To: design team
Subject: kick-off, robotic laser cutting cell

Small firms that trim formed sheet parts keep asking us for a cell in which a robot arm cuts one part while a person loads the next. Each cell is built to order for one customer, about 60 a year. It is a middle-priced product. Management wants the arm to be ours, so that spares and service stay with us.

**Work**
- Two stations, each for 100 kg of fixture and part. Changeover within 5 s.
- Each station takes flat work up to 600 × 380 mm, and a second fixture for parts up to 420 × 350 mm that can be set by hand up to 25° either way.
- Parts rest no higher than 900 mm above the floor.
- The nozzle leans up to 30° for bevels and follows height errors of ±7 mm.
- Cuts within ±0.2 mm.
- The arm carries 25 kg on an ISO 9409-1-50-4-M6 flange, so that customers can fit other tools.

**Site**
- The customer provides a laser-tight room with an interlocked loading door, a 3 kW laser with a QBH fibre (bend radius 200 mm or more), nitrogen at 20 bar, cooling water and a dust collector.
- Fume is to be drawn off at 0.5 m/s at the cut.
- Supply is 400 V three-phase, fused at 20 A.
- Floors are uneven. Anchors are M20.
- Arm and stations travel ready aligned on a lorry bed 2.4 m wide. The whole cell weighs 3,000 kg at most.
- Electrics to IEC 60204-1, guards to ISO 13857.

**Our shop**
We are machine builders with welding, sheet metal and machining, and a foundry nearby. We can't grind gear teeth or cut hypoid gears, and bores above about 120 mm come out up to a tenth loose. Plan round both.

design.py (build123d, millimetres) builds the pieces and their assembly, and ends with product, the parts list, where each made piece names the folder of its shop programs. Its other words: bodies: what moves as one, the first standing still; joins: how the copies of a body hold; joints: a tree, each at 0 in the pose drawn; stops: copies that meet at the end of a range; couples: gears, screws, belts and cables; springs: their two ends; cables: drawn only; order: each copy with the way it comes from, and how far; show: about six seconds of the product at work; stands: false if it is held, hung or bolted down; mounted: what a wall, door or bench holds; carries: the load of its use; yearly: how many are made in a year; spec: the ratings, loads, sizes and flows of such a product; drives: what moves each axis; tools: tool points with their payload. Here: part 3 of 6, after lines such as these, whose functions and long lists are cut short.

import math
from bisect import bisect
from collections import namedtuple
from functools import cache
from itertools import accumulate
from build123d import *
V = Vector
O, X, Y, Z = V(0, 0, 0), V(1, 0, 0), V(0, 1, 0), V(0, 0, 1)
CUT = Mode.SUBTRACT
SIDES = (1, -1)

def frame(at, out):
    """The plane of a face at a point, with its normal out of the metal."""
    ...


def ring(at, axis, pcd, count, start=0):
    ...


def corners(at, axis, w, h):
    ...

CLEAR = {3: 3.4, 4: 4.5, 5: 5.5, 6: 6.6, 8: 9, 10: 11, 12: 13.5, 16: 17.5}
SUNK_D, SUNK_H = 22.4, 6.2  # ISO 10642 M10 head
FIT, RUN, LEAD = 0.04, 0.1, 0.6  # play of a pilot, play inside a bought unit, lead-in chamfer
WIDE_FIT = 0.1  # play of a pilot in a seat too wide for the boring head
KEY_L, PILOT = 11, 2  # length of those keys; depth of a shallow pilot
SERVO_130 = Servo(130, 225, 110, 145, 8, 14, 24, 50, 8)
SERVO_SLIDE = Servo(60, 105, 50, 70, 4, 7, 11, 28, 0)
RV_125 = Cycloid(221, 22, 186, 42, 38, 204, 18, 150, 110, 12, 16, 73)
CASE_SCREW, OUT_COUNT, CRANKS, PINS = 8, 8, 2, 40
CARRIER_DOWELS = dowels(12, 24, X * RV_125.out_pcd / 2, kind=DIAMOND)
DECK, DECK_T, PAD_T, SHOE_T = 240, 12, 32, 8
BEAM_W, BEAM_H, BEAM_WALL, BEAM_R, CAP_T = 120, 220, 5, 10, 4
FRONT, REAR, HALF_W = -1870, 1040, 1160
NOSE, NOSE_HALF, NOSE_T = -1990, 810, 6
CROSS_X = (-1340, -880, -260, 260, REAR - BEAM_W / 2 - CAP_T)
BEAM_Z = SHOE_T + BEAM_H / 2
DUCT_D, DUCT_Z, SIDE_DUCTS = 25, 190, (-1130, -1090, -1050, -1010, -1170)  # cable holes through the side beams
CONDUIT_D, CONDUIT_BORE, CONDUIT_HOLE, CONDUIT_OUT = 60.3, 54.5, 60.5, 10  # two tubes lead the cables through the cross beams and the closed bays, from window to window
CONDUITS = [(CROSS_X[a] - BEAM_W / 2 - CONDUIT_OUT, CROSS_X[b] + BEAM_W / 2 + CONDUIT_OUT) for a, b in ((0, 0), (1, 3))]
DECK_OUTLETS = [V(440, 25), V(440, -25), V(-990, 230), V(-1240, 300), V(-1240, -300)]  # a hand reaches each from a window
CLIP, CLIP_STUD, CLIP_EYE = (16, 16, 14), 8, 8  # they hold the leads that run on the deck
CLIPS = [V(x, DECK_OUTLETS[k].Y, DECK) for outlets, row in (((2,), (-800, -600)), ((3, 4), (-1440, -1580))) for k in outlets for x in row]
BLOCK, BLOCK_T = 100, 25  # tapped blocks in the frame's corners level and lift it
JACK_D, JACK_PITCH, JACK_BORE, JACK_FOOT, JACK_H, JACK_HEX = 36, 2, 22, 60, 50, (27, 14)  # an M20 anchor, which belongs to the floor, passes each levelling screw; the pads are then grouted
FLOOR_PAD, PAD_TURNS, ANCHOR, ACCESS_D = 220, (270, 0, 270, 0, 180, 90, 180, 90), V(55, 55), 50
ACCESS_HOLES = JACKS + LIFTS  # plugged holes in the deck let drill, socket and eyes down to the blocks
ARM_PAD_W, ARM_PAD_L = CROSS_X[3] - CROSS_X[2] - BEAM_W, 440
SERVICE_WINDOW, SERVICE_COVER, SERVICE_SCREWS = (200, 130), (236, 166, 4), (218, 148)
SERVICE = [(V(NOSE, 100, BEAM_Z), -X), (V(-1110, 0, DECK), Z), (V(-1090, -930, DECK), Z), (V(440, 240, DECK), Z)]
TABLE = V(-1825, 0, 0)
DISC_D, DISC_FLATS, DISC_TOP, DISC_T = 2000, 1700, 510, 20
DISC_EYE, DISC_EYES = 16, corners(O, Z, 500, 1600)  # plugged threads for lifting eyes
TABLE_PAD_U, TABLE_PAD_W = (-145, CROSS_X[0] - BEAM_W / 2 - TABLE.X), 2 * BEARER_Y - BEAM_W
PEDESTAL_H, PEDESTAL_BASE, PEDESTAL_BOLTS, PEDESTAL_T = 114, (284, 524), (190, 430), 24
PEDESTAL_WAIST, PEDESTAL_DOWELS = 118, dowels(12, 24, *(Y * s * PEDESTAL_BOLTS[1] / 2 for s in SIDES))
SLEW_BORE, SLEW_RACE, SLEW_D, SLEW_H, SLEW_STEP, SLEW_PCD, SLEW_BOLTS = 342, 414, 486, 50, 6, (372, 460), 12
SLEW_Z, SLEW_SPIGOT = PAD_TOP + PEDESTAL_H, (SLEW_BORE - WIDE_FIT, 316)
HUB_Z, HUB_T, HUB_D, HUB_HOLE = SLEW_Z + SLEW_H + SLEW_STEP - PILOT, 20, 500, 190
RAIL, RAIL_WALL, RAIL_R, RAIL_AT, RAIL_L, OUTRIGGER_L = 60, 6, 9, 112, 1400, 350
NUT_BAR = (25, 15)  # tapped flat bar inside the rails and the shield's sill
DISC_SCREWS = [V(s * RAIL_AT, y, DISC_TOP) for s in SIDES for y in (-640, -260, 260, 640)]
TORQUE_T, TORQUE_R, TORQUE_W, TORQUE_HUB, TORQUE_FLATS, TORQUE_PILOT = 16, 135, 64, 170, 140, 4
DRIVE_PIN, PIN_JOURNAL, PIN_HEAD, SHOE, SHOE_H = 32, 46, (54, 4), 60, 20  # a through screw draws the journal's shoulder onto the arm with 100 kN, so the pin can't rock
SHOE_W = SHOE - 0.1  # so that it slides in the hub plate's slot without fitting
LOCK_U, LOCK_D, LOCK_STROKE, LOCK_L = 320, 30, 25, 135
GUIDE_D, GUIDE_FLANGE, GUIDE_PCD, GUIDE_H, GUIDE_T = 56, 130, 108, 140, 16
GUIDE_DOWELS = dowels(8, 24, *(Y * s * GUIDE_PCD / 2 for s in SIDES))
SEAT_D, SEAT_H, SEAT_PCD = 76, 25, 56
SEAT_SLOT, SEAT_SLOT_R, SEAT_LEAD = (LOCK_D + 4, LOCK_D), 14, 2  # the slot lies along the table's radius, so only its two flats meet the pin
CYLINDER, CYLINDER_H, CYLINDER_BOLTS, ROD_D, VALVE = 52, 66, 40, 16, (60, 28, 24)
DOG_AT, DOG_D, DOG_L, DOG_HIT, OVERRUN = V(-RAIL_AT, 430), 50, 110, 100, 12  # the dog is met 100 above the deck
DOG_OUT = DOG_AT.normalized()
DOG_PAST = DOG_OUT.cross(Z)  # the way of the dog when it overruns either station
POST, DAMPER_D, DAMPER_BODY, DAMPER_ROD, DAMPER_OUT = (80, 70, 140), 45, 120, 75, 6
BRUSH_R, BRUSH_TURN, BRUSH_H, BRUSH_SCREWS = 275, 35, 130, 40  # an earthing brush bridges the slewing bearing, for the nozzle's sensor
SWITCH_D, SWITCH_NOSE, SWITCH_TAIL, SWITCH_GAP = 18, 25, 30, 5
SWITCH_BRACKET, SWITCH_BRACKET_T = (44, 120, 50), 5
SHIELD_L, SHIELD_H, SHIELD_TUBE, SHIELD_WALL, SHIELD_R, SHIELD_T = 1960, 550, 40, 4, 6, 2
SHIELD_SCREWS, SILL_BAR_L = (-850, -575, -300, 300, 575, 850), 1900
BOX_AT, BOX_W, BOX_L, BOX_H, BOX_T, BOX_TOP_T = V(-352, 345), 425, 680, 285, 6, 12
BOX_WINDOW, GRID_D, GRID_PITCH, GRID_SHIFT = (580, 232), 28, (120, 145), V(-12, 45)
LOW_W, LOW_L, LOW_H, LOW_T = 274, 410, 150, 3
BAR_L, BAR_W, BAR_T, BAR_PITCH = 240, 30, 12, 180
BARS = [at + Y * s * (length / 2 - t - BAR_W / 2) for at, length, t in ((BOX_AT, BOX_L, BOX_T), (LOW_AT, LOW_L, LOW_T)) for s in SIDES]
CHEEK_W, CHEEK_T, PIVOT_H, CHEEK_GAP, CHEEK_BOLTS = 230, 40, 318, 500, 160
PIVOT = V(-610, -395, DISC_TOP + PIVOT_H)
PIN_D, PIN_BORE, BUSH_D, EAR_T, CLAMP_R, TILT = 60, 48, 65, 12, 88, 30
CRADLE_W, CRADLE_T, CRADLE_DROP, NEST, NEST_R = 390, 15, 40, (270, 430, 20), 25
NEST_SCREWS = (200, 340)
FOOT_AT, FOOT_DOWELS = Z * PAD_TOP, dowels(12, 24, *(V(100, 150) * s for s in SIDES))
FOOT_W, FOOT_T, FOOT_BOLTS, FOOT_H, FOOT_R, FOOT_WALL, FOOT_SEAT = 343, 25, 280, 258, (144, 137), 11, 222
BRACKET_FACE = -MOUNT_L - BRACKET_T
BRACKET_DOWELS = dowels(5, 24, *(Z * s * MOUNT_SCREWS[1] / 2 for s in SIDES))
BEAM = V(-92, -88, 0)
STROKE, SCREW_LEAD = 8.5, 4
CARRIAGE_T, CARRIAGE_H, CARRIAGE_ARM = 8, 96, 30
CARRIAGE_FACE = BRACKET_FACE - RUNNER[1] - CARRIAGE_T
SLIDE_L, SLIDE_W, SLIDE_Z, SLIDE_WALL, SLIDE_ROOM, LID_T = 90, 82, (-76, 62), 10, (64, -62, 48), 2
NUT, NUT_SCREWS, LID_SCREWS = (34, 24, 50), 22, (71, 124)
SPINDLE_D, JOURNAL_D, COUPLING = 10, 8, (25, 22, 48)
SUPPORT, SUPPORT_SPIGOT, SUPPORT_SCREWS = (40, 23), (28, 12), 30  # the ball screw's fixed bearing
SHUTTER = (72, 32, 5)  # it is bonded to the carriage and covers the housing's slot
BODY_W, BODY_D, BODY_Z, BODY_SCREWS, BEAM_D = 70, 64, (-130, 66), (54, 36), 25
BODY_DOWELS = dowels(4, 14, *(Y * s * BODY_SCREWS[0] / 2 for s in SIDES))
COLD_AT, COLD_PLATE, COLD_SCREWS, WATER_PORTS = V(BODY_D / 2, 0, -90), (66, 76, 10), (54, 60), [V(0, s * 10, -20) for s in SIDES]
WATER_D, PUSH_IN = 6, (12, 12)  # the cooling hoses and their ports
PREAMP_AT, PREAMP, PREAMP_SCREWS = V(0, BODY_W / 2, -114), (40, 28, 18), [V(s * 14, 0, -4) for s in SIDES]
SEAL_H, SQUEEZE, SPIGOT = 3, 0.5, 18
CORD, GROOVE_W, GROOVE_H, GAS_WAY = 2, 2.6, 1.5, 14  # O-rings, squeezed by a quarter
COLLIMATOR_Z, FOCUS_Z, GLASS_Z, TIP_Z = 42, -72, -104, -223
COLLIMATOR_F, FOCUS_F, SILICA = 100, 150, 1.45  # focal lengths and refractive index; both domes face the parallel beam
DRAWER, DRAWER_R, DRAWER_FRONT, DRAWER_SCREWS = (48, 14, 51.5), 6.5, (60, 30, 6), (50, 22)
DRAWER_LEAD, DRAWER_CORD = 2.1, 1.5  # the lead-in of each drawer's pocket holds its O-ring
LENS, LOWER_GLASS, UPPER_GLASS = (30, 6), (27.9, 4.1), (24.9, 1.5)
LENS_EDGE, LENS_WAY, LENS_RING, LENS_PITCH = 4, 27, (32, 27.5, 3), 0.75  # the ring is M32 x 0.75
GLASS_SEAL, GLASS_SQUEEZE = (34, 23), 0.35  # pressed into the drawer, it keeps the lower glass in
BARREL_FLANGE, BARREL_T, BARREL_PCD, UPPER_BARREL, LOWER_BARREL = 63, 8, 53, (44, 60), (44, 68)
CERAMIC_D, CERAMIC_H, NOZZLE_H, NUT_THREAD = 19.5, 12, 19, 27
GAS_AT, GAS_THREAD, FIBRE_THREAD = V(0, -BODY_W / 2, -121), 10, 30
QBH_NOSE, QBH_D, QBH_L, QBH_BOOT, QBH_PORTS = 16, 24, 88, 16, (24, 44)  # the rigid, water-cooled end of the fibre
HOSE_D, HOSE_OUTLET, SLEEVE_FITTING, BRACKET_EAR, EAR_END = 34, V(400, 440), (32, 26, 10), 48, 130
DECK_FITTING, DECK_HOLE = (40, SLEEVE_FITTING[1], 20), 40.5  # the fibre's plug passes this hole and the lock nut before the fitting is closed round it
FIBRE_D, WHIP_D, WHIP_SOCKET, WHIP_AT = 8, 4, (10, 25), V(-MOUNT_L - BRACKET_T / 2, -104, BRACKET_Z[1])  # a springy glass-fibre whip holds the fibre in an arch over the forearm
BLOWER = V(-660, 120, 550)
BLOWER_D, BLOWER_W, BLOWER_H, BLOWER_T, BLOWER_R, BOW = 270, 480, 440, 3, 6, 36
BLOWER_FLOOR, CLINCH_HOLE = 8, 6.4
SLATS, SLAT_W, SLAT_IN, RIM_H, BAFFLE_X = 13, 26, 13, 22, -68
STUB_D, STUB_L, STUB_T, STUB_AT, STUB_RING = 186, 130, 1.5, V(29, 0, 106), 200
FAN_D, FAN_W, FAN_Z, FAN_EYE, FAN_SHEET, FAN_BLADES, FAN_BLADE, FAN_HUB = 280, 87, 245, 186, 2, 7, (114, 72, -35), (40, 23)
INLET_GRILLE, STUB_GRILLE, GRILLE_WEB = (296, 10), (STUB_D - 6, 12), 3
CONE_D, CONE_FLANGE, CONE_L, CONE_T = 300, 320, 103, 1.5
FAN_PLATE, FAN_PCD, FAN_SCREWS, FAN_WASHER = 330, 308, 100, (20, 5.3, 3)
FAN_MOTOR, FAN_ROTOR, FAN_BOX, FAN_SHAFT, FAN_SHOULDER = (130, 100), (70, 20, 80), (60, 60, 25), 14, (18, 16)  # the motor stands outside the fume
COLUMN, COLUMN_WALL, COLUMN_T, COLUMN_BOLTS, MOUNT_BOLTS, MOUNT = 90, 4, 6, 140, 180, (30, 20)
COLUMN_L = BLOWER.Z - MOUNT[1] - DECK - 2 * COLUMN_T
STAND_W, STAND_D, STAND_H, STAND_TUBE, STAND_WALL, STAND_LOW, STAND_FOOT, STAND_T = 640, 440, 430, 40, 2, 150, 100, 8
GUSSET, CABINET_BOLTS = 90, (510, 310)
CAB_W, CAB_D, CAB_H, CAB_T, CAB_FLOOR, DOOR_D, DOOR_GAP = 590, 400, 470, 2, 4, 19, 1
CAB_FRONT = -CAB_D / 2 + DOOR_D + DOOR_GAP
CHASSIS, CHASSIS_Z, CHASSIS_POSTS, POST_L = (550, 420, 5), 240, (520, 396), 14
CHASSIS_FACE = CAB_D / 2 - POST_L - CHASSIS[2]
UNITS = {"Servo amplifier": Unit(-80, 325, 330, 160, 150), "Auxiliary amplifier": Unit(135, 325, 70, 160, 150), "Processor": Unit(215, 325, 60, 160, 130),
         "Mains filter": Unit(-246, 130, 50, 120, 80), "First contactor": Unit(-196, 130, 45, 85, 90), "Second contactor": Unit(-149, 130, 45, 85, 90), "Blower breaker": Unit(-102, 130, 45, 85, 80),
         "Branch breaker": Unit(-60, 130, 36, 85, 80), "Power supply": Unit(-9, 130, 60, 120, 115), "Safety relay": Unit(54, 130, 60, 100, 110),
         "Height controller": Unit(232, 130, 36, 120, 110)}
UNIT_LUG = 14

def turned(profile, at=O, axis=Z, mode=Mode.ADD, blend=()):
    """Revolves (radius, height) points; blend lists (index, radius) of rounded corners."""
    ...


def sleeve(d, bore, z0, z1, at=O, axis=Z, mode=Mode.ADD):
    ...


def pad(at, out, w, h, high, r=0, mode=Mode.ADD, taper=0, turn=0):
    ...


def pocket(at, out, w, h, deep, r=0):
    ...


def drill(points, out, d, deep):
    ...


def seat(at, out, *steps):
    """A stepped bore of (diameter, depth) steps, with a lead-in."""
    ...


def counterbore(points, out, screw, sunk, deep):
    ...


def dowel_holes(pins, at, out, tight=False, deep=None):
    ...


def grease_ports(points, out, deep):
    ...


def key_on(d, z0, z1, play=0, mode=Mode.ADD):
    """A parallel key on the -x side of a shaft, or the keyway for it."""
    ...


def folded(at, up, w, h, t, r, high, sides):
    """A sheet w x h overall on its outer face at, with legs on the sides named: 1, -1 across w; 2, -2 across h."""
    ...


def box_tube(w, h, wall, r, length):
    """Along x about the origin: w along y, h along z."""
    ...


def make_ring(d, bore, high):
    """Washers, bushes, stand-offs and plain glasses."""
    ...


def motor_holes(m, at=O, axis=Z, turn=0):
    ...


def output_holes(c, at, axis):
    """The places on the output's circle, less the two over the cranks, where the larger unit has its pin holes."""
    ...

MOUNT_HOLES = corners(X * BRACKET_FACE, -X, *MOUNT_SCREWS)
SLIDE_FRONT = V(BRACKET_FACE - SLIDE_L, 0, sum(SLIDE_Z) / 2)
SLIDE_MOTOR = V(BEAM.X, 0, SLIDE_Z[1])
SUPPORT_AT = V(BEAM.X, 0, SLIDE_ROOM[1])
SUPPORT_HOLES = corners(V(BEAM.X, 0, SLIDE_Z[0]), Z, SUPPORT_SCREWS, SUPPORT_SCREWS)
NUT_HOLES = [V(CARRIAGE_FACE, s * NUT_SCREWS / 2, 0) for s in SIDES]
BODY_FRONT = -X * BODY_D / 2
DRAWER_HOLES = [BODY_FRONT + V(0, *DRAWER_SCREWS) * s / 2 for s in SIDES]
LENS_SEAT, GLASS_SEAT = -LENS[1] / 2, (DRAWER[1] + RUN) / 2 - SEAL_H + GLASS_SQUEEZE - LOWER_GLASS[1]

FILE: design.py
ARM_SLOT = (V(CARRIAGE_FACE + CARRIAGE_T / 2, -SLIDE_W / 2, 0), -Y, 16, CARRIAGE_ARM + 2 * STROKE, 12, 3)
SLIDE_POCKET = (V(SLIDE_FRONT.X, 0, sum(SLIDE_ROOM[1:]) / 2), -X, SLIDE_ROOM[0], SLIDE_ROOM[2] - SLIDE_ROOM[1], SLIDE_L - SLIDE_WALL, 9)


def make_slide_housing():
    with BuildPart() as p:
        pad(SLIDE_FRONT, X, SLIDE_W, SLIDE_Z[1] - SLIDE_Z[0], SLIDE_L, 4)
        pocket(*SLIDE_POCKET)
        pocket(*ARM_SLOT)
        drill([at - X * SLIDE_WALL for at in MOUNT_HOLES], -X, CLEAR[6], SLIDE_WALL)
        seat(SLIDE_MOTOR, Z, (SERVO_SLIDE.pilot, 15))
        drill(motor_holes(SERVO_SLIDE, SLIDE_MOTOR), Z, SERVO_SLIDE.screw, 12)
        drill(corners(SLIDE_FRONT, -X, *LID_SCREWS), -X, 4, 10)
        dowel_holes(BRACKET_DOWELS, X * BRACKET_FACE, X, deep=SLIDE_WALL)
        seat(V(BEAM.X, 0, SLIDE_Z[0]), -Z, (SUPPORT_SPIGOT[0], SUPPORT_AT.Z - SLIDE_Z[0]))
        drill(SUPPORT_HOLES, -Z, CLEAR[4], SUPPORT_AT.Z - SLIDE_Z[0])
    return p.part


def make_slide_shutter():
    with BuildPart() as p:
        pad(O, Z, *SHUTTER, 4)
        pad(O, Z, CARRIAGE_ARM + 0.4, CARRIAGE_T + 0.4, SHUTTER[2], mode=CUT)
    return p.part


def make_slide_lid():
    with BuildPart() as p:
        pad(O, -X, SLIDE_W, SLIDE_Z[1] - SLIDE_Z[0], LID_T, 4)
        drill(corners(-X * LID_T, -X, *LID_SCREWS), -X, CLEAR[4], LID_T)
    return p.part


def make_ball_screw():
    """Its foot carries the inner rings of the two bearings and their lock nut."""
    foot, top = SUPPORT_AT.Z, SLIDE_MOTOR.Z - SERVO_SLIDE.reach - 2
    with BuildPart() as p:
        sleeve(SPINDLE_D, 0, foot + 18, COUPLING[1])
        sleeve(JOURNAL_D, 0, foot - 8, top)
        sleeve(22, 0, foot + 4, foot + 18)
    return p.part


def make_screw_support():
    with BuildPart() as p:
        pad(O, Z, SUPPORT[0], SUPPORT[0], SUPPORT[1], 3)
        turned([(0, -SUPPORT_SPIGOT[1]), (SUPPORT_SPIGOT[0] / 2 - LEAD, -SUPPORT_SPIGOT[1]), ((SUPPORT_SPIGOT[0] - FIT) / 2, LEAD - SUPPORT_SPIGOT[1]), ((SUPPORT_SPIGOT[0] - FIT) / 2, 0), (0, 0)])
        sleeve(SPINDLE_D + RUN, 0, -9, SUPPORT[1], mode=CUT)
        sleeve(22 + RUN / 2, 0, 4 - FIT, 18 + FIT, mode=CUT)
        drill(corners(O, Z, SUPPORT_SCREWS, SUPPORT_SCREWS), -Z, 4, 13)
    return p.part


def make_coupling():
    """A bellows between two clamp hubs."""
    d, z0, z1 = COUPLING
    with BuildPart() as p:
        sleeve(d, JOURNAL_D, z0, z1)
        sleeve(SERVO_SLIDE.shaft, 0, SLIDE_MOTOR.Z - SERVO_SLIDE.reach - 1, z1, mode=CUT)
        key_on(SERVO_SLIDE.shaft, SLIDE_MOTOR.Z - SERVO_SLIDE.reach - 1, z1, FIT / 2, CUT)
        for z in (z0 + 9, z0 + 12, z0 + 15):
            sleeve(d + 1, d - 6, z, z + 2, mode=CUT)
        for z in (z0, z1 - 9):
            pad(V(0, d / 4, z), Z, 1, d / 2, 9, mode=CUT)
            drill([V(d / 2, 8, z + 4.5)], X, 5, 8)  # the head of the clamp screw
    return p.part


def make_ball_nut():
    with BuildPart() as p:
        pad(X * (CARRIAGE_FACE - BEAM.X), -X, *NUT, 3)
        sleeve(SPINDLE_D + RUN / 2, 0, -NUT[1], NUT[1], mode=CUT)
        counterbore([at - X * (BEAM.X + NUT[2]) for at in NUT_HOLES], -X, 4, NUT[2] - 33, NUT[2])
    return p.part


DRAWER_POCKET = (DRAWER[0] + RUN, DRAWER[1] + RUN, DRAWER[2] + 0.5, DRAWER_R)


def make_optics_body():
    with BuildPart() as p:
        pad(Z * BODY_Z[0], Z, BODY_D, BODY_W, BODY_Z[1] - BODY_Z[0])
        drill([Z * BODY_Z[1]], Z, BEAM_D, BODY_Z[1] - BODY_Z[0])
        for z in (COLLIMATOR_Z, FOCUS_Z, GLASS_Z):
            pocket(BODY_FRONT + Z * z, -X, *DRAWER_POCKET)
            pad(BODY_FRONT + Z * z, X, *(size + 2 * DRAWER_LEAD for size in DRAWER_POCKET[:2]), DRAWER_LEAD, DRAWER_R + DRAWER_LEAD, CUT, taper=45)
            drill([at + Z * z for at in DRAWER_HOLES], -X, 3, 8)
        counterbore(corners(BODY_FRONT, -X, *BODY_SCREWS), -X, 5, BODY_D - 43, BODY_D)
        for z, out in zip(BODY_Z, (-Z, Z)):
            drill(ring(Z * z, out, BARREL_PCD, 4, 45), out, 4, 10)
        drill([Z * BODY_Z[0]], -Z, BEAM_D + 2 * GROOVE_W, GROOVE_H)
        drill([GAS_AT], -Y, GAS_THREAD, 10)
        drill([GAS_AT], -Y, GAS_THREAD - 1, BODY_W / 2)
        dowel_holes(BODY_DOWELS, -BODY_FRONT, X)
        drill(corners(COLD_AT, X, *COLD_SCREWS), X, 4, 8)
        drill([PREAMP_AT + at for at in PREAMP_SCREWS], Y, 3, 8)
    return p.part


# The steps of each drawer's bore: diameter, and height of the floor
LENS_BORE = ((LENS_RING[0], LENS_SEAT + LENS_EDGE - 0.5), (LENS_RING[0] - LENS_PITCH, LENS_SEAT + 2), (LENS[0] + RUN, LENS_SEAT), (LENS_WAY, -DRAWER[1] / 2))
GLASS_BORE = ((GLASS_SEAL[0], GLASS_SEAT + LOWER_GLASS[1]), (LOWER_GLASS[0] + RUN, GLASS_SEAT), (LOWER_GLASS[0] - 3, -DRAWER[1] / 2))
# The seal's rim is ramped, so it slides into the pocket unharmed
GLASS_SEAL_RING = [(GLASS_SEAL[1] / 2, 0), (GLASS_SEAL[0] / 2 + RUN, 0), (GLASS_SEAL[0] / 2 + RUN, SEAL_H - 0.7), (GLASS_SEAL[0] / 2 - 2.5, SEAL_H), (GLASS_SEAL[1] / 2, SEAL_H)]


@cache
def make_drawer(bore):
    """Holds a lens or a cover glass on the beam's axis."""
    with BuildPart() as p:
        pad(BODY_FRONT, X, *DRAWER, DRAWER_R)
        pad(BODY_FRONT, -X, *DRAWER_FRONT)
        for d, floor in bore:
            sleeve(d, 0, floor, DRAWER[1] / 2, mode=CUT)
        drill([at - X * DRAWER_FRONT[2] for at in DRAWER_HOLES], -X, CLEAR[3], DRAWER_FRONT[2])
    return p.part


def make_drawer_ring():
    """An O-ring as it lies round a drawer's tongue."""
    out = DRAWER_LEAD * (1 - math.sqrt(0.5))
    with BuildPart() as p:
        with BuildSketch(frame(BODY_FRONT + X * out, X)) as plan:
            RectangleRounded(DRAWER[0] + 2 * out, DRAWER[1] + 2 * out, DRAWER_R + out)
        path = plan.sketch.wire()
        with BuildSketch(Plane(path @ 0, z_dir=path % 0)) as cord:
            Circle(DRAWER_CORD / 2)
        sweep(cord.sketch, path)
    return p.part


def lens_thickness(focal):
    r = focal * (SILICA - 1)
    return LENS_EDGE + r - math.sqrt(r * r - LENS_WAY ** 2 / 4)


def make_lens(focal):
    """Plano-convex, with a flat land round the dome."""
    with BuildPart() as p:
        with BuildSketch(Plane.XZ):
            with BuildLine():
                Polyline((0, lens_thickness(focal)), (0, 0), (LENS[0] / 2, 0), (LENS[0] / 2, LENS_EDGE), (LENS_WAY / 2, LENS_EDGE))
                RadiusArc((0, lens_thickness(focal)), (LENS_WAY / 2, LENS_EDGE), focal * (SILICA - 1))
            make_face()
        revolve(axis=Axis.Z)
    return p.part


def make_cold_plate():
    with BuildPart() as p:
        pad(O, X, *COLD_PLATE, 3)
        for at in WATER_PORTS:
            sleeve(PUSH_IN[0], WATER_D, COLD_PLATE[2], COLD_PLATE[2] + PUSH_IN[1], at, X)
        counterbore(corners(X * COLD_PLATE[2], X, *COLD_SCREWS), X, 4, 4.5, COLD_PLATE[2])
    return p.part


def make_preamplifier():
    with BuildPart() as p:
        pad(O, Y, *PREAMP, 3)
        drill([at + Y * PREAMP[2] for at in PREAMP_SCREWS], Y, CLEAR[3], PREAMP[2])
    return p.part


def barrel_foot(bore):
    return [(bore / 2, -3), ((BEAM_D - FIT) / 2, -3), ((BEAM_D - FIT) / 2, 0), (BARREL_FLANGE / 2, 0), (BARREL_FLANGE / 2, BARREL_T)]


COLLIMATOR_L, UPPER_SEAT = UPPER_BARREL[1], UPPER_BARREL[1] - SPIGOT - SEAL_H + SQUEEZE - UPPER_GLASS[1]
COLLIMATOR_BARREL = barrel_foot(22) + [(UPPER_BARREL[0] / 2, BARREL_T), (UPPER_BARREL[0] / 2, COLLIMATOR_L - 2), (UPPER_BARREL[0] / 2 - 2, COLLIMATOR_L), (FIBRE_THREAD / 2, COLLIMATOR_L),
                                       (FIBRE_THREAD / 2, COLLIMATOR_L - 12), (FIBRE_THREAD / 2 - 0.75, COLLIMATOR_L - 12), (FIBRE_THREAD / 2 - 0.75, COLLIMATOR_L - 15),
                                       ((UPPER_GLASS[0] + RUN) / 2, COLLIMATOR_L - 15), ((UPPER_GLASS[0] + RUN) / 2, UPPER_SEAT), (11, UPPER_SEAT)]
LOWER_L, NUT_AT, NUT_H, COLLAR = LOWER_BARREL[1], LOWER_BARREL[1] - 9, 15, (23, 3)
NOZZLE_BARREL = barrel_foot(22) + [(LOWER_BARREL[0] / 2, BARREL_T), (LOWER_BARREL[0] / 2, LOWER_L - 20), (16, LOWER_L - 14), (NUT_THREAD / 2, LOWER_L - 14),
                                   (NUT_THREAD / 2, LOWER_L - 0.7), (NUT_THREAD / 2 - 0.7, LOWER_L), (GAS_WAY / 2 + GROOVE_W, LOWER_L),
                                   (GAS_WAY / 2 + GROOVE_W, LOWER_L - GROOVE_H), (GAS_WAY / 2, LOWER_L - GROOVE_H), (GAS_WAY / 2, 40), (11, 32)]
BARREL_RELIEF = (NUT_THREAD - 2, LOWER_L - 14, LOWER_L - 11)
RING_NUT_D = 36  # knurled
RING_NUT = [(NUT_THREAD / 2, 0), (RING_NUT_D / 2, 0), (RING_NUT_D / 2, NUT_H - 4), (14, NUT_H), (CERAMIC_D / 2 + RUN, NUT_H), (CERAMIC_D / 2 + RUN, NUT_H - 3), (NUT_THREAD / 2 - 0.5, NUT_H - 3),
            (NUT_THREAD / 2 - 0.5, 10), (NUT_THREAD / 2, 10)]
NOZZLE = [(2.5, -6), (3.4, -6), (4, -5.4), (4, 0), (7.5, 0), (7.5, 3), (2, NOZZLE_H - 6), (0.75, NOZZLE_H - 6), (0.75, 9.05), (2.5, 8)]  # M8 x 1
NOZZLE_RELIEF = (6.6, -2, 0)


def barrel(profile):
    turned(profile)
    drill(ring(Z * BARREL_T, Z, BARREL_PCD, 4, 45), Z, CLEAR[4], BARREL_T)


def relief(d, z0, z1):
    sleeve(d + 2.5, d, z0, z1, mode=CUT)


def make_collimator_barrel():
    with BuildPart() as p:
        barrel(COLLIMATOR_BARREL)
    return p.part


def make_nozzle_barrel():
    with BuildPart() as p:
        barrel(NOZZLE_BARREL)
        relief(*BARREL_RELIEF)
    return p.part


def make_ring_nut():
    with BuildPart() as p:
        turned(RING_NUT)
    return p.part


def make_nozzle():
    with BuildPart() as p:
        turned(NOZZLE)
        relief(*NOZZLE_RELIEF)
    return p.part


def make_ceramic():
    with BuildPart() as p:
        sleeve(CERAMIC_D, 8, 0, CERAMIC_H)
        sleeve(COLLAR[0], 8, 0, COLLAR[1])
    return p.part


BACK_FOCUS = COLLIMATOR_F - lens_thickness(COLLIMATOR_F) / SILICA + UPPER_GLASS[1] * (1 - 1 / SILICA)  # from the collimator's flat, through the cover glass
FIBRE_END, FIBRE_SOCKET_H = COLLIMATOR_Z + LENS_SEAT + LENS_EDGE + BACK_FOCUS - BODY_Z[1] - COLLIMATOR_L, 32


def make_fibre_socket():
    """A QBH receptacle on the beam's axis; its ring sets the focus, and two knobs centre the beam in the nozzle."""
    with BuildPart() as p:
        sleeve(FIBRE_THREAD, 0, -11, 0)
        sleeve(UPPER_GLASS[0], 0, -SPIGOT, 0)
        sleeve(UPPER_BARREL[0] - 4, 0, 0, 4)
        pad(Z * 4, Z, 36, 36, FIBRE_SOCKET_H - 4, 5)
        for way in (-X, -Y):
            sleeve(8, 0, 0, 21, Z * 12, way)
        drill([-Z * SPIGOT], -Z, 20, SPIGOT + FIBRE_END)
        drill([Z * FIBRE_SOCKET_H], Z, QBH_NOSE, FIBRE_SOCKET_H)
    return p.part


def make_fibre_plug():  # the bayonet by which the socket clamps it is left out
    """Its shoulder lies on the socket, at z = 0. Water runs round the mode stripper from one port to the other."""
    nose = FIBRE_END - FIBRE_SOCKET_H
    with BuildPart() as p:
        turned([(0, nose), (QBH_NOSE / 2 - LEAD, nose), (QBH_NOSE / 2, nose + LEAD), (QBH_NOSE / 2, 0), (QBH_D / 2, 0), (QBH_D / 2, QBH_L), (FIBRE_D / 2 + 1, QBH_L + QBH_BOOT), (0, QBH_L + QBH_BOOT)])
        for z in QBH_PORTS:
            sleeve(PUSH_IN[0], 0, 0, QBH_D / 2 + PUSH_IN[1], Z * z, X)
            drill([V(QBH_D / 2 + PUSH_IN[1], 0, z)], X, WATER_D, PUSH_IN[1] + 5)
        sleeve(QBH_D - 6, QBH_D - 12, QBH_PORTS[0] - 4, QBH_PORTS[1] + 4, mode=CUT)
    return p.part


def make_gas_elbow():
    with BuildPart() as p:
        sleeve(GAS_THREAD, 0, -8, 0)
        pad(O, Z, 16, 16, 20, 3)
        sleeve(15, 0, 0, 34, Z * 12, X)
        drill([-Z * 8], -Z, 6, 23)
        drill([V(34, 0, 12)], X, 6, 34)
    return p.part


# ---- Platform; beams lie along their own x


@cache
def make_beam(length, ducts=(), conduit=False):
    with BuildPart() as p:
        box_tube(BEAM_W, BEAM_H, BEAM_WALL, BEAM_R, length)
        if ducts:
            drill([V(x, BEAM_W / 2, DUCT_Z - BEAM_Z) for x in ducts], Y, DUCT_D, BEAM_W)
        if conduit:
            drill([Y * BEAM_W / 2], Y, CONDUIT_HOLE, BEAM_W)
    return p.part


SIDE_HOLES = tuple(x - (FRONT + REAR) / 2 for x in SIDE_DUCTS)


def make_bush(wall):
    r = DUCT_D / 2
    with BuildPart() as p:
        turned([(r - 2.5, -wall - 2), (r - 0.5, -wall - 2), (r + 0.4, -wall - 0.4), (r + 0.4, -wall), (r, -wall), (r, 0), (r + 3, 0), (r + 3, 2), (r - 2.5, 2)])
    return p.part


def make_conduit(k):
    return make_ring(CONDUIT_D, CONDUIT_BORE, CONDUITS[k][1] - CONDUITS[k][0])


def make_conduit_bush():
    r = CONDUIT_BORE / 2
    with BuildPart() as p:
        turned([(r - 1.5, -12), (r - 0.5, -12), (r + 0.2, -10), (r + 0.2, 0), (CONDUIT_D / 2, 0), (CONDUIT_D / 2, 4), (r - 1.5, 4)], blend=[(6, 3)])
    return p.part


def make_cable_clip():  # the tie is drawn as one with its mount
    with BuildPart() as p:
        pad(O, Z, *CLIP, 3)
        sleeve(6, 0, -CLIP_STUD, 0)
        drill([V(CLIP[0] / 2, 0, CLIP_EYE)], X, CLIP_EYE, CLIP[0])
    return p.part


def make_deck_plug():
    r = ACCESS_D / 2
    with BuildPart() as p:
        turned([(0, -4), (r - 3, -4), (r - 3, -DECK_T), (r - 1, -DECK_T), (r + 0.3, 3 - DECK_T), (r + 0.3, 0), (0, 0)])
    return p.part


def make_beam_cap():
    with BuildPart() as p:
        pad(O, X, BEAM_W, BEAM_H, CAP_T, BEAM_R)
    return p.part


def service_window(at, out, t):
    pocket(at, out, *SERVICE_WINDOW, t, 15)
    drill(corners(at, out, *SERVICE_SCREWS), out, 6, t)


def make_service_cover():
    with BuildPart() as p:
        pad(O, Z, *SERVICE_COVER, 9)
        drill(corners(O, Z, *SERVICE_SCREWS), -Z, CLEAR[6], SERVICE_COVER[2])
    return p.part


def make_nose_plate():
    with BuildPart() as p:
        folded(O, X, 2 * NOSE_HALF, BEAM_H, NOSE_T, 8, FRONT - NOSE, (1, -1))
        service_window(Y * SERVICE[0][0].Y, -X, NOSE_T)
    return p.part


def make_floor_pad():
    with BuildPart() as p:
        pad(O, Z, FLOOR_PAD, FLOOR_PAD, SHOE_T, 10)
        drill([ANCHOR + Z * SHOE_T], Z, JACK_FOOT + 2, SHOE_T)
    return p.part


def make_block(thread):
    with BuildPart() as p:
        pad(O, Z, BLOCK, BLOCK, BLOCK_T, 10)
        drill([O], -Z, thread, BLOCK_T)
    return p.part


def make_levelling_screw():
    flats, high = JACK_HEX
    with BuildPart() as p:
        turned([(0, 0), (JACK_FOOT / 2, 0), (JACK_FOOT / 2, SHOE_T), (JACK_D / 2, SHOE_T), (JACK_D / 2, JACK_H), (0, JACK_H)])
        with BuildSketch(Plane.XY.offset(JACK_H)):
            RegularPolygon(flats / 2, 6, major_radius=False)
        extrude(amount=high)
        drill([O], -Z, JACK_BORE, JACK_H + high)
    return p.part


# Posts and switch brackets stand on the deck, with their x away from the dog
POSTS = [Plane(TABLE + DOG_AT * s + DOG_PAST * (DOG_D / 2 + OVERRUN + DAMPER_ROD + DAMPER_OUT) + Z * DECK, DOG_PAST, Z) for s in SIDES]
SWITCH_BRACKETS = [Plane(TABLE + (DOG_AT - DOG_OUT * (DOG_D / 2 + SWITCH_GAP + SWITCH_NOSE)) * s + Z * DECK, -DOG_OUT * s, Z) for s in SIDES]
BRACKET_HOLES = [V(SWITCH_BRACKET[2] - 14, s * 12, 0) for s in SIDES]
BRACKET_TAPS = [at.from_local_coords(hole) for at in SWITCH_BRACKETS for hole in BRACKET_HOLES]
COLUMN_TAPS = corners(V(BLOWER.X, BLOWER.Y, DECK), Z, COLUMN_BOLTS, COLUMN_BOLTS)
DECK_SEAMS = (NOSE, CROSS_X[1], CROSS_X[3], REAR)
TABLE_PAD_AT, TABLE_PAD_L = X * sum(TABLE_PAD_U) / 2, TABLE_PAD_U[1] - TABLE_PAD_U[0]
BRUSH_PLACE = Rot(0, 0, BRUSH_TURN) * Pos(BRUSH_R, 0, 0)
BRUSH_TAPS = [Plane(BRUSH_PLACE).from_local_coords(Y * s * BRUSH_SCREWS / 2) for s in SIDES]


def make_deck(k):
    """The front, middle or rear plate, with its top on z = 0."""
    x0, x1 = DECK_SEAMS[k:k + 2]
    with BuildPart() as p:
        with BuildSketch():
            with Locations((x1, 0)):
                Rectangle(x1 - max(x0, FRONT), 2 * HALF_W, align=(Align.MAX, Align.CENTER))
                Rectangle(x1 - x0, 2 * NOSE_HALF, align=(Align.MAX, Align.CENTER))
            with Locations(TABLE + TABLE_PAD_AT):
                Rectangle(TABLE_PAD_L + 2, TABLE_PAD_W + 2, mode=CUT)
            Rectangle(ARM_PAD_W + 2, ARM_PAD_L + 2, mode=CUT)
            with Locations(*DECK_OUTLETS):
                Circle(DUCT_D / 2, mode=CUT)
            with Locations(HOSE_OUTLET):
                Circle(DECK_HOLE / 2, mode=CUT)
            with Locations(*ACCESS_HOLES):
                Circle(ACCESS_D / 2, mode=CUT)
        extrude(amount=-DECK_T)
        for d, taps in ((6, BRACKET_TAPS + CLIPS), (10, COLUMN_TAPS)):
            drill([at - Z * DECK for at in taps], Z, d, DECK_T)
        for at, out in SERVICE[1:]:
            if x0 < at.X < x1:
                service_window(at - Z * DECK, out, DECK_T)
    return p.part


def make_arm_pad():
    with BuildPart() as p:
        pad(O, Z, ARM_PAD_W, ARM_PAD_L, -PAD_T)
        drill(corners(O, Z, FOOT_BOLTS, FOOT_BOLTS), Z, 16, PAD_T)
        dowel_holes(FOOT_DOWELS, O, Z, tight=True)
    return p.part


def make_table_pad():
    with BuildPart() as p:
        pad(TABLE_PAD_AT, Z, TABLE_PAD_L, TABLE_PAD_W, -PAD_T)
        drill([O], Z, 200, PAD_T)
        drill([X * LOCK_U], Z, 80, PAD_T)
        drill(corners(O, Z, *PEDESTAL_BOLTS), Z, 16, PAD_T)
        drill(ring(X * LOCK_U, Z, GUIDE_PCD, 4, 45), Z, 10, PAD_T)
        drill(BRUSH_TAPS, Z, 6, 12)
        dowel_holes(PEDESTAL_DOWELS, O, Z, tight=True)
        dowel_holes(GUIDE_DOWELS, X * LOCK_U, Z, tight=True)
    return p.part


# ---- Table drive

TABLE_MOTOR_Z, PEDESTAL_ROOM = PEDESTAL_H - RV_125.motor, 196
PEDESTAL_HOLES = corners(Z * (PEDESTAL_T - 4), Z, *PEDESTAL_BOLTS)
TABLE_GREASE = [(V(s * PEDESTAL_WAIST, 0, PEDESTAL_H - RV_125.back), X * s) for s in SIDES]


def skin_pedestal():
    r, top = PEDESTAL_BASE[1] / 2, SLEW_RACE / 2 - 2
    with BuildPart() as p:
        turned([(0, 0), (r - 0.5, 0), (r, PEDESTAL_T - 3), (PEDESTAL_WAIST, PEDESTAL_T + 3), (PEDESTAL_WAIST, PEDESTAL_H - PEDESTAL_T - 3), (top, PEDESTAL_H - PEDESTAL_T + 2),
                (top - 0.5, PEDESTAL_H), (0, PEDESTAL_H)], blend=[(3, 12), (4, 12)])
        for s in SIDES:
            with BuildSketch(Plane.XZ):
                Polygon((s * (PEDESTAL_BASE[0] / 2 - 0.5), 0), (s * r, 0), (s * r, PEDESTAL_T + 5), (s * (PEDESTAL_BASE[0] / 2 + 0.2), PEDESTAL_T + 5), align=None)
            extrude(amount=r, both=True, mode=CUT)
    return p.part

def make_pedestal():
    with BuildPart() as p:
        add(skin_pedestal())
        sleeve(*SLEW_SPIGOT, PEDESTAL_H, PEDESTAL_H + PILOT)
        seat(Z * PEDESTAL_H, Z, (RV_125.pilot, RV_125.back + 4), (SERVO_130.pilot, PEDESTAL_H))
        seat(O, -Z, (PEDESTAL_ROOM, TABLE_MOTOR_Z))
        drill(ring(Z * PEDESTAL_H, Z, RV_125.pcd, RV_125.count, 15), Z, CASE_SCREW, 18)
        drill(ring(Z * PEDESTAL_H, Z, SLEW_PCD[0], SLEW_BOLTS, 15), Z, 12, PEDESTAL_T + 3)
        drill(motor_holes(SERVO_130, Z * TABLE_MOTOR_Z, -Z), -Z, SERVO_130.screw, 16)
        counterbore([at + Z * 4 for at in PEDESTAL_HOLES], Z, 16, 4, PEDESTAL_T)
        dowel_holes(PEDESTAL_DOWELS, O, -Z)
        for at, out in TABLE_GREASE:
            grease_ports([at], out, PEDESTAL_WAIST - RV_125.pilot / 2 + 1)
    return p.part


def make_slewing_ring(outer):
    r, z = SLEW_RACE / 2 + RUN * outer, (SLEW_H + SLEW_STEP) / 2
    rim, z0 = (SLEW_D / 2, SLEW_STEP) if outer else (SLEW_BORE / 2, 0)
    with BuildPart() as p:
        turned([(rim, z0), (r, z0), (r, z - 10), (r + 10, z), (r, z + 10), (r, z0 + SLEW_H), (rim, z0 + SLEW_H)])
        holes = ring(Z * (z0 + SLEW_H), Z, SLEW_PCD[outer], SLEW_BOLTS, 15)
        drill(holes, Z, 12, 26) if outer else counterbore(holes, Z, 12, 14, SLEW_H)
    return p.part


def make_torque_arm():
    """z = 0 is the floor of its pilot, which lies on the reducer."""
    with BuildPart() as p:
        with BuildSketch(Plane.XY.offset(-TORQUE_PILOT)) as plan:
            Circle(TORQUE_HUB / 2)
            SlotCenterPoint((0, TORQUE_R / 2), (0, TORQUE_R), TORQUE_W)
            fillet(plan.vertices().filter_by(lambda v: 10 < v.Y < TORQUE_R - 10), 40)
            Rectangle(TORQUE_FLATS, 2 * TORQUE_R + TORQUE_HUB, mode=Mode.INTERSECT)
        extrude(amount=TORQUE_T + TORQUE_PILOT)
        seat(-Z * TORQUE_PILOT, -Z, (RV_125.carrier, TORQUE_PILOT))
        drill(output_holes(RV_125, Z * TORQUE_T, Z), Z, CLEAR[12], TORQUE_T)
        dowel_holes(CARRIER_DOWELS, O, -Z, tight=True, deep=TORQUE_T)
        seat(V(0, TORQUE_R, TORQUE_T), Z, (DRIVE_PIN, TORQUE_T + TORQUE_PILOT))
    return p.part


PIN_FOOT, PIN_TOP, PIN_TIGHT = 1 - TORQUE_PILOT, TORQUE_T + SHOE_H + 0.2, DRIVE_PIN / 2 + 0.03
DRIVE_PIN_PROFILE = [(CLEAR[16] / 2, PIN_FOOT), (PIN_TIGHT - 0.5, PIN_FOOT), (PIN_TIGHT, PIN_FOOT + 1.5), (PIN_TIGHT, TORQUE_T), (PIN_JOURNAL / 2, TORQUE_T), (PIN_JOURNAL / 2, PIN_TOP),
                     (PIN_HEAD[0] / 2, PIN_TOP), (PIN_HEAD[0] / 2, PIN_TOP + PIN_HEAD[1]), (CLEAR[16] / 2, PIN_TOP + PIN_HEAD[1])]
SHOE_BORE, SHOE_SLOT, SHOE_SLOT_AT = PIN_JOURNAL + 0.1, (SHOE + FIT, 200), TORQUE_R - 60
LOCK_R, GUIDE_BORE_L = LOCK_D / 2 - 0.015, 60
LOCK_PIN = [(0, 0), (LOCK_R - 1, 0), (LOCK_R, 1), (LOCK_R, LOCK_L - 8), (LOCK_R - 3, LOCK_L), (0, LOCK_L)]
LOCK_GUIDE = [(18, 0), (GUIDE_FLANGE / 2, 0), (GUIDE_FLANGE / 2, GUIDE_T), (GUIDE_D / 2, GUIDE_T), (GUIDE_D / 2, GUIDE_H - 2), (GUIDE_D / 2 - 2, GUIDE_H),
              (LOCK_D / 2 + LEAD, GUIDE_H), (LOCK_D / 2, GUIDE_H - LEAD), (LOCK_D / 2, GUIDE_H - GUIDE_BORE_L), (18, GUIDE_H - GUIDE_BORE_L - 6)]
SEAT_R = (SEAT_D - FIT / 2) / 2
LOCK_SEAT = [(0, 0), (SEAT_R - 1, 0), (SEAT_R, 1), (SEAT_R, SEAT_H), (0, SEAT_H)]
ROD_OUT = LOCK_STROKE + 8


def make_turned(profile):
    with BuildPart() as p:
        turned(profile)
    return p.part


def make_shoe():
    with BuildPart() as p:
        pad(O, Z, SHOE_W, SHOE_W, SHOE_H, 4)
        seat(Z * SHOE_H, Z, (SHOE_BORE, SHOE_H))
    return p.part


def make_lock_pin():
    with BuildPart() as p:
        turned(LOCK_PIN)
        drill([O], -Z, 10, 18)
    return p.part


def make_lock_guide():
    with BuildPart() as p:
        turned(LOCK_GUIDE)
        drill(ring(Z * GUIDE_T, Z, GUIDE_PCD, 4, 45), Z, CLEAR[10], GUIDE_T)
        drill(corners(O, -Z, CYLINDER_BOLTS, CYLINDER_BOLTS), -Z, 5, 11)
        dowel_holes(GUIDE_DOWELS, O, -Z, deep=GUIDE_T)
    return p.part


def make_lock_seat():
    with BuildPart() as p:
        turned(LOCK_SEAT)
        pocket(O, -Z, *SEAT_SLOT, SEAT_H, SEAT_SLOT_R)
        pad(O, Z, *(size + 2 * SEAT_LEAD for size in SEAT_SLOT), SEAT_LEAD, SEAT_SLOT_R + SEAT_LEAD, CUT, taper=45)
        counterbore(ring(O, -Z, SEAT_PCD, 4, 45), -Z, 8, 9, SEAT_H)
    return p.part


def make_cylinder_body():
    with BuildPart() as p:
        pad(O, Z, CYLINDER, CYLINDER, -CYLINDER_H, 5)
        pad(-Z * CYLINDER_H, -Z, *VALVE, 2)
        sleeve(40 + RUN, 0, -12 - 14 - LOCK_STROKE, -12, mode=CUT)
        drill([O], Z, ROD_D + RUN, 12)
        drill(corners(O, Z, CYLINDER_BOLTS, CYLINDER_BOLTS), Z, CLEAR[5], CYLINDER_H)
    return p.part


def make_cylinder_rod():
    with BuildPart() as p:
        turned([(0, -26), (20, -26), (20, -12), (ROD_D / 2, -12), (ROD_D / 2, ROD_OUT), (5, ROD_OUT), (5, ROD_OUT + 15), (0, ROD_OUT + 15)])
    return p.part


def make_stop_post():
    with BuildPart() as p:
        pad(X * POST[0] / 2, Z, *POST)
        drill([Z * DOG_HIT], -X, DAMPER_D, POST[0])
    return p.part


def make_damper():  # the rod is drawn as one with the body
    """A shock absorber with its lock nut; z = 0 is the post's front."""
    tip, tail = -DAMPER_OUT - DAMPER_ROD, DAMPER_BODY - DAMPER_OUT
    with BuildPart() as p:
        turned([(0, tip), (17.5, tip), (17.5, tip + 20), (7, tip + 20), (7, -DAMPER_OUT), (DAMPER_D / 2, -DAMPER_OUT), (DAMPER_D / 2, tail), (0, tail)])
        sleeve(57, 0, POST[0], POST[0] + 9.5)
    return p.part


def make_earthing_brush():
    """A spring in its head presses a copper-graphite brush on the bearing's outer ring."""
    with BuildPart() as p:
        pad(O, Z, 24, BRUSH_SCREWS + 16, 6, 4)
        pad(O, Z, 16, 16, BRUSH_H, 2)
        pad(V(12, 0, BRUSH_H), -X, 20, 20, 36, 2)
        pad(Z * BRUSH_H, -X, 10, 12, BRUSH_R - SLEW_D / 2)
        drill([Y * s * BRUSH_SCREWS / 2 for s in SIDES], -Z, CLEAR[6], 6)
    return p.part


def make_switch_bracket():
    w, high, foot = SWITCH_BRACKET
    with BuildPart() as p:
        folded(Z * high / 2, X, w, high, SWITCH_BRACKET_T, SWITCH_BRACKET_T, foot, (-2,))
        drill([Z * DOG_HIT], -X, SWITCH_D, SWITCH_BRACKET_T)
        drill(BRACKET_HOLES, -Z, CLEAR[6], SWITCH_BRACKET_T)
    return p.part


def make_station_switch():
    """It looks at the dog from the side, so that an overrun passes it; its thread and lock nut set the gap."""
    with BuildPart() as p:
        sleeve(SWITCH_D, 0, -SWITCH_NOSE, SWITCH_TAIL)
        with BuildSketch(Plane.XY.offset(SWITCH_BRACKET_T)):
            RegularPolygon(12, 6, major_radius=False)
        extrude(amount=4)
    return p.part


# ---- Table

SEATS = [X * s * LOCK_U for s in SIDES]


def plan_hub_plate():
    with BuildSketch() as plan:
        Circle(HUB_D / 2)
        SlotCenterToCenter(2 * LOCK_U, SEAT_D + 14)
        fillet(plan.vertices().filter_by(lambda v: abs(v.X) < LOCK_U - 10 and abs(v.Y) > 10), 60)
        Circle(HUB_HOLE / 2, mode=CUT)
    return plan.sketch


def make_hub_plate():
    with BuildPart() as p:
        extrude(plan_hub_plate(), HUB_T)
        pocket(V(0, SHOE_SLOT_AT, HUB_T), Z, *SHOE_SLOT, HUB_T, 8)
        drill(ring(Z * HUB_T, Z, SLEW_PCD[1], SLEW_BOLTS, 15), Z, CLEAR[12], HUB_T)
        drill([hole for at in SEATS for hole in ring(at, -Z, SEAT_PCD, 4, 45)], -Z, 8, HUB_T)
        drill([O], -Z, SLEW_D + WIDE_FIT, PILOT)  # pilots of the bearing and of the lock's seats, cut after welding
        drill(SEATS, -Z, SEAT_D, PILOT)
    return p.part


@cache
def make_frame_tube(length, taps=()):
    with BuildPart() as p:
        box_tube(RAIL, RAIL, RAIL_WALL, RAIL_R, length)
        if taps:
            drill([V(x, 0, RAIL / 2) for x in taps], Z, CLEAR[10], RAIL_WALL)
    return p.part


def make_nut_bar(length, screw, taps):
    with BuildPart() as p:
        pad(O, Z, length, *NUT_BAR)
        drill([X * x for x in taps], -Z, screw, NUT_BAR[1])
    return p.part


RAIL_TAPS = tuple(at.Y for at in DISC_SCREWS if at.X > 0)
both = lambda points: [at.rotate(Axis.Z, a) for a in (0, 180) for at in points]  # in both stations
BAR_HOLES = both([at + X * s * BAR_PITCH / 2 for at in BARS for s in SIDES])
CHEEK_HOLES = both([V(PIVOT.X + a * CHEEK_BOLTS / 2, PIVOT.Y + b * (CHEEK_GAP + CHEEK_T) / 2) for a in SIDES for b in SIDES])
SHIELD_HOLES = [Y * y for y in SHIELD_SCREWS]


def make_disc():
    with BuildPart() as p:
        with BuildSketch():
            Circle(DISC_D / 2)
            Rectangle(DISC_FLATS, DISC_D, mode=Mode.INTERSECT)
        extrude(amount=-DISC_T)
        drill(BAR_HOLES + SHIELD_HOLES, Z, CLEAR[8], DISC_T)
        drill(CHEEK_HOLES, Z, CLEAR[12], DISC_T)
        drill(DISC_EYES, Z, DISC_EYE, DISC_T)
        with Locations(*[at - Z * DISC_TOP for at in DISC_SCREWS]):
            CounterSinkHole(CLEAR[10] / 2, SUNK_D / 2, counter_sink_angle=90)
    return p.part


@cache
def make_shield_tube(length, mitred, taps=()):
    """Its outer side looks down."""
    with BuildPart() as p:
        box_tube(SHIELD_TUBE, SHIELD_TUBE, SHIELD_WALL, SHIELD_R, length)
        for s in SIDES if mitred else ():
            split(bisect_by=Plane(V(s * length / 2, 0, -SHIELD_TUBE / 2), z_dir=V(-s, 0, -1)))
        if taps:
            drill([V(x, 0, -SHIELD_TUBE / 2) for x in taps], -Z, CLEAR[8], SHIELD_WALL)
    return p.part


@cache
def make_plate(w, h, t, r=0):
    with BuildPart() as p:
        pad(O, Z, w, h, t, r)
    return p.part


BOX_WALL_H = BOX_H - BOX_TOP_T


def make_box_wall():
    with BuildPart() as p:
        folded(V(BOX_W / 2, 0, BOX_WALL_H / 2), -X, BOX_L, BOX_WALL_H, BOX_T, 8, BOX_W - BOX_T, (1, -1))
    return p.part


def make_box_front():
    with BuildPart() as p:
        pad(V(-BOX_W / 2, 0, BOX_WALL_H / 2), X, BOX_L, BOX_WALL_H, BOX_T)
        pad(V(-BOX_W / 2, 0, 0), X, BOX_WINDOW[0], 2 * BOX_WINDOW[1], BOX_T, 6, CUT)
    return p.part


def make_box_top():
    with BuildPart() as p:
        with BuildSketch():
            RectangleRounded(BOX_W, BOX_L, 5)
            with Locations(GRID_SHIFT), GridLocations(*GRID_PITCH, 3, 4):
                Circle(GRID_D / 2, mode=CUT)
        extrude(amount=BOX_TOP_T)
    return p.part


def make_foot_bar():
    with BuildPart() as p:
        pad(O, Z, BAR_L, BAR_W, BAR_T)
        drill([V(s * BAR_PITCH / 2, 0, BAR_T) for s in SIDES], Z, 8, BAR_T)
    return p.part


def make_low_housing():
    with BuildPart() as p:
        folded(Z * LOW_H, -Z, LOW_W, LOW_L, LOW_T, LOW_T, LOW_H, (-1, 2, -2))
    return p.part


def make_cheek():
    with BuildPart() as p:
        with BuildSketch(Plane.XZ):
            Circle(CHEEK_W / 2)
            Rectangle(CHEEK_W, PIVOT_H, align=(Align.CENTER, Align.MAX))
        extrude(amount=-CHEEK_T)
        seat(O, -Y, (PIN_D, CHEEK_T))
        drill([-Z * CLAMP_R], -Y, 12, 24)
        drill([V(s * CHEEK_BOLTS / 2, CHEEK_T / 2, -PIVOT_H) for s in SIDES], -Z, 12, 24)
    return p.part


PIN_L = CHEEK_T + EAR_T
PIVOT_PIN = [(PIN_BORE / 2 + 1, 0), (PIN_D / 2 + 0.04, 0), (PIN_D / 2 + 0.04, CHEEK_T - 2), (PIN_D / 2 - 0.025, CHEEK_T - 1), (PIN_D / 2 - 0.025, PIN_L - 1), (PIN_D / 2 - 1, PIN_L),
             (PIN_BORE / 2, PIN_L), (PIN_BORE / 2, 1)]
SLOT_ARC = TILT - 0.4  # the slot's ends meet the screw at full tilt
EAR = [(BUSH_D / 2, LEAD), (BUSH_D / 2 + LEAD, 0), (CHEEK_W / 2, 0), (CHEEK_W / 2, EAR_T), (BUSH_D / 2 + LEAD, EAR_T), (BUSH_D / 2, EAR_T - LEAD)]


def make_cradle_ear():
    with BuildPart() as p:
        turned(EAR)
        with BuildSketch():
            with BuildLine() as path:
                CenterArc(O, CLAMP_R, -90 - SLOT_ARC, 2 * SLOT_ARC)
            SlotArc(path.edge(), CLEAR[12])
        extrude(amount=EAR_T, mode=CUT)
    return p.part


def make_cradle_plate():
    with BuildPart() as p:
        pad(O, Z, CRADLE_W, CHEEK_GAP - 2 * EAR_T, -CRADLE_T, 5)
        drill(corners(O, Z, *NEST_SCREWS), Z, CLEAR[8], CRADLE_T)
    return p.part


def make_nest_plate():
    with BuildPart() as p:
        pad(O, Z, *NEST, NEST_R)
        drill(corners(O, -Z, *NEST_SCREWS), -Z, 8, 12)
    return p.part


# ---- Fume blower

CASING_H = BLOWER_H - BLOWER_FLOOR - BLOWER_T
CASING_Z = BLOWER_FLOOR + CASING_H / 2
SLAT = (SLAT_W, CASING_H, BLOWER_T)
BOW_HALF = BLOWER_W / 2 - BLOWER_T
BOW_R = (BOW_HALF ** 2 + BOW ** 2) / (2 * BOW)
FAN_AT = V(BLOWER_D / 2, 0, FAN_Z)
BOW_AT, RIM_SPAN = X * (BOW - BOW_R - BLOWER_D / 2), 2 * math.degrees(math.asin(BOW_HALF / (BOW_R + BLOWER_T)))


def grille(at, out, d, slot, deep):
    """Upright slots in a round opening keep fingers from the fan wheel."""
    pitch = slot + GRILLE_WEB
    count = (d - slot) // pitch
    with BuildSketch(frame(at, out)) as slots:
        for x in ((k - (count - 1) / 2) * pitch for k in range(count)):
            with Locations((x, 0)):
                SlotCenterToCenter(int(math.sqrt((d - slot) ** 2 - 4 * x * x)), slot, rotation=90)
    extrude(slots.sketch, -deep, mode=CUT)


def make_blower_casing():
    with BuildPart() as p:
        folded(V(BLOWER_D / 2, 0, CASING_Z), -X, BLOWER_W, CASING_H, BLOWER_T, BLOWER_R, BLOWER_D, (1, -1))
        grille(STUB_AT + Y * BLOWER_W / 2, Y, *STUB_GRILLE, BLOWER_W)
        drill([FAN_AT], X, FAN_D + 6, BLOWER_T)
        drill(ring(FAN_AT, X, FAN_PCD, 4, 45), X, CLINCH_HOLE, BLOWER_T)
    return p.part


def make_blower_end(floor):
    """The lid or the floor; the front edge follows the table's rim."""
    with BuildPart() as p:
        with BuildSketch() as plan:
            Rectangle(BLOWER_D, BLOWER_W)
            fillet(plan.vertices().group_by(Axis.X)[-1], BLOWER_R + BLOWER_T)
            with Locations(BOW_AT):
                Circle(BOW_R, mode=CUT)
        extrude(amount=BLOWER_FLOOR if floor else BLOWER_T)
        if floor:
            drill(corners(O, -Z, MOUNT_BOLTS, MOUNT_BOLTS), -Z, 8, BLOWER_FLOOR)
    return p.part


def slat_places():
    span = math.degrees(math.asin((BOW_HALF - 22) / BOW_R))
    centre = Pos(BOW_AT + Z * CASING_Z)
    return [centre * Rot(0, 0, span * (2 * k / (SLATS - 1) - 1)) * Pos(BOW_R + SLAT_IN, 0, 0) * Rot(0, 0, 55) * Rot(90, 0, 0) for k in range(SLATS)]


def make_baffle():
    with BuildPart() as p:
        pad(V(BAFFLE_X, 0, CASING_Z), X, 2 * BOW_HALF, CASING_H, BLOWER_T)
        grille(V(BAFFLE_X, 0, FAN_Z), -X, *INLET_GRILLE, BLOWER_T)
    return p.part


def make_blower_rim():
    """A rolled strip before the slats' ends; the origin is the centre of its arc."""
    with BuildPart() as p:
        with BuildSketch(Plane.XZ):
            with Locations((BOW_R, 0)):
                Rectangle(BLOWER_T, RIM_H, align=Align.MIN)
        revolve(axis=Axis.Z, revolution_arc=RIM_SPAN)
    return p.part


def make_stub_ring():
    return make_ring(STUB_RING, STUB_D + 2 * RUN, BLOWER_T)


def make_inlet_cone():
    """Its flange lies on the baffle, and its throat reaches into the wheel's eye."""
    mouth, throat, neck = CONE_D / 2, FAN_EYE / 2 - 2 - CONE_T, CONE_L - 18
    with BuildPart() as p:
        turned([(mouth, 0), (CONE_FLANGE / 2, 0), (CONE_FLANGE / 2, CONE_T), (mouth + CONE_T / 2, CONE_T), (throat + CONE_T, neck + CONE_T / 3), (throat + CONE_T, CONE_L), (throat, CONE_L), (throat, neck)],
               blend=[(4, 40), (7, 40 + CONE_T)])
    return p.part


def make_fan_plate():
    with BuildPart() as p:
        sleeve(FAN_PLATE, FAN_SHOULDER[0] + 2, 0, BLOWER_T, O, X)
        drill(ring(O, -X, FAN_PCD, 4, 45), -X, CLEAR[5], BLOWER_T)
        drill(ring(O, -X, FAN_SCREWS, 4, 45), -X, CLEAR[6], BLOWER_T)
    return p.part


FAN_TIP = FAN_SHOULDER[1] + FAN_HUB[1] - 1


def make_fan_motor():
    """Its face is z = 0, and its shaft points up."""
    (d, length), (rotor, near, far) = FAN_MOTOR, FAN_ROTOR
    with BuildPart() as p:
        turned([(0, -length), (d / 2, -length), (d / 2, 0), (0, 0)], blend=[(1, 8)])
        pad(V(0, d / 2 + FAN_BOX[2], -length / 2), -Y, *FAN_BOX[:2], d / 2, 6)
        sleeve(FAN_SHOULDER[0] + RUN, 0, -far - 12, 0, mode=CUT)
        sleeve(rotor + 1, 0, -far - RUN, RUN - near, mode=CUT)
        drill(ring(O, Z, FAN_SCREWS, 4, 45), Z, 6, 12)
    return p.part


def make_fan_rotor():
    (rotor, near, far), (d, shoulder) = FAN_ROTOR, FAN_SHOULDER
    with BuildPart() as p:
        sleeve(d, 0, -far - 10, shoulder)
        sleeve(rotor, 0, -far, -near)
        sleeve(FAN_SHAFT, 0, shoulder, FAN_TIP)
        key_on(FAN_SHAFT, shoulder + 3, FAN_TIP - 3)
        drill([Z * FAN_TIP], Z, 5, 14)
    return p.part


def make_impeller():
    """Its back plate lies on z = 0."""
    at, length, lean = FAN_BLADE
    with BuildPart() as p:
        sleeve(FAN_D, 0, 0, FAN_SHEET)
        sleeve(FAN_HUB[0], 0, 0, FAN_HUB[1])
        with BuildSketch(Plane.XY.offset(FAN_SHEET)):
            with PolarLocations(at, FAN_BLADES):
                Rectangle(FAN_SHEET, length, rotation=lean)
        extrude(amount=FAN_W - 2 * FAN_SHEET)
        sleeve(FAN_D, FAN_EYE, FAN_W - FAN_SHEET, FAN_W)
        sleeve(FAN_SHAFT + FIT / 2, 0, 0, FAN_HUB[1], mode=CUT)
        key_on(FAN_SHAFT, 0, FAN_HUB[1], FIT / 2, CUT)
    return p.part


def make_column():
    with BuildPart() as p:
        box_tube(COLUMN, COLUMN, COLUMN_WALL, 2 * COLUMN_WALL, COLUMN_L)
    return p.part


def make_column_plate(screw, bolts):
    with BuildPart() as p:
        pad(O, Z, bolts + 40, bolts + 40, COLUMN_T, 10)
        drill(corners(Z * COLUMN_T, Z, bolts, bolts), Z, CLEAR[screw], COLUMN_T)
        drill([Z * COLUMN_T], Z, 20, COLUMN_T)
    return p.part


def make_rubber_mount():
    r, high = MOUNT[0] / 2, MOUNT[1]
    with BuildPart() as p:
        turned([(0, -BLOWER_FLOOR), (4, -BLOWER_FLOOR), (4, 0), (r, 0), (r, high), (0, high)], blend=[(4, 2)])
        drill([Z * high], Z, 8, 12)
    return p.part


CLINCH_NUT = [(2.5, -0.9), (CLINCH_HOLE / 2, -0.9), (CLINCH_HOLE / 2, 0), (4.35, 0), (4.35, 2), (2.5, 2)]


# ---- Stand and cabinet

LEG_X, LEG_Y = (STAND_W - STAND_TUBE) / 2, (STAND_D - STAND_TUBE) / 2
LEG_L, LONG_RAIL_L, SHORT_RAIL_L = STAND_H - 2 * STAND_T, STAND_W - 2 * STAND_TUBE, STAND_D - 2 * STAND_TUBE


@cache
def make_stand_tube(length):
    with BuildPart() as p:
        box_tube(STAND_TUBE, STAND_TUBE, STAND_WALL, 2 * STAND_WALL, length)
    return p.part


def make_stand_foot():
    with BuildPart() as p:
        pad(O, Z, STAND_FOOT, STAND_FOOT, STAND_T, 5)
        drill([V(35, 35, STAND_T)], Z, 12, STAND_T)  # for an anchor
    return p.part


def make_gusset():
    """Caps a leg, whose middle is the origin, and takes a screw of the cabinet."""
    edge = STAND_TUBE / 2
    with BuildPart() as p:
        with BuildSketch() as plan:
            Polygon((edge, edge), (edge - GUSSET, edge), (edge - GUSSET, edge - 70), (edge - 70, edge - GUSSET), (edge, edge - GUSSET), align=None)
            fillet(plan.vertices(), 4)
        extrude(amount=-STAND_T)
        drill([V(CABINET_BOLTS[0] / 2 - LEG_X, CABINET_BOLTS[1] / 2 - LEG_Y, 0)], Z, 8, STAND_T)
    return p.part


SHELL_D, SHELL_H = CAB_D / 2 - CAB_T - CAB_FRONT, CAB_H - CAB_FLOOR
CHASSIS_HOLES = corners(V(0, CHASSIS_FACE, CHASSIS_Z), -Y, *CHASSIS_POSTS)
lugs = lambda u: [s * (u.w / 2 - 30) for s in SIDES] if u.w > 100 else [0]
UNIT_HOLES = [V(u.x + x, CHASSIS_FACE, u.z + s * (u.h + UNIT_LUG) / 2) for u in UNITS.values() for x in lugs(u) for s in SIDES]
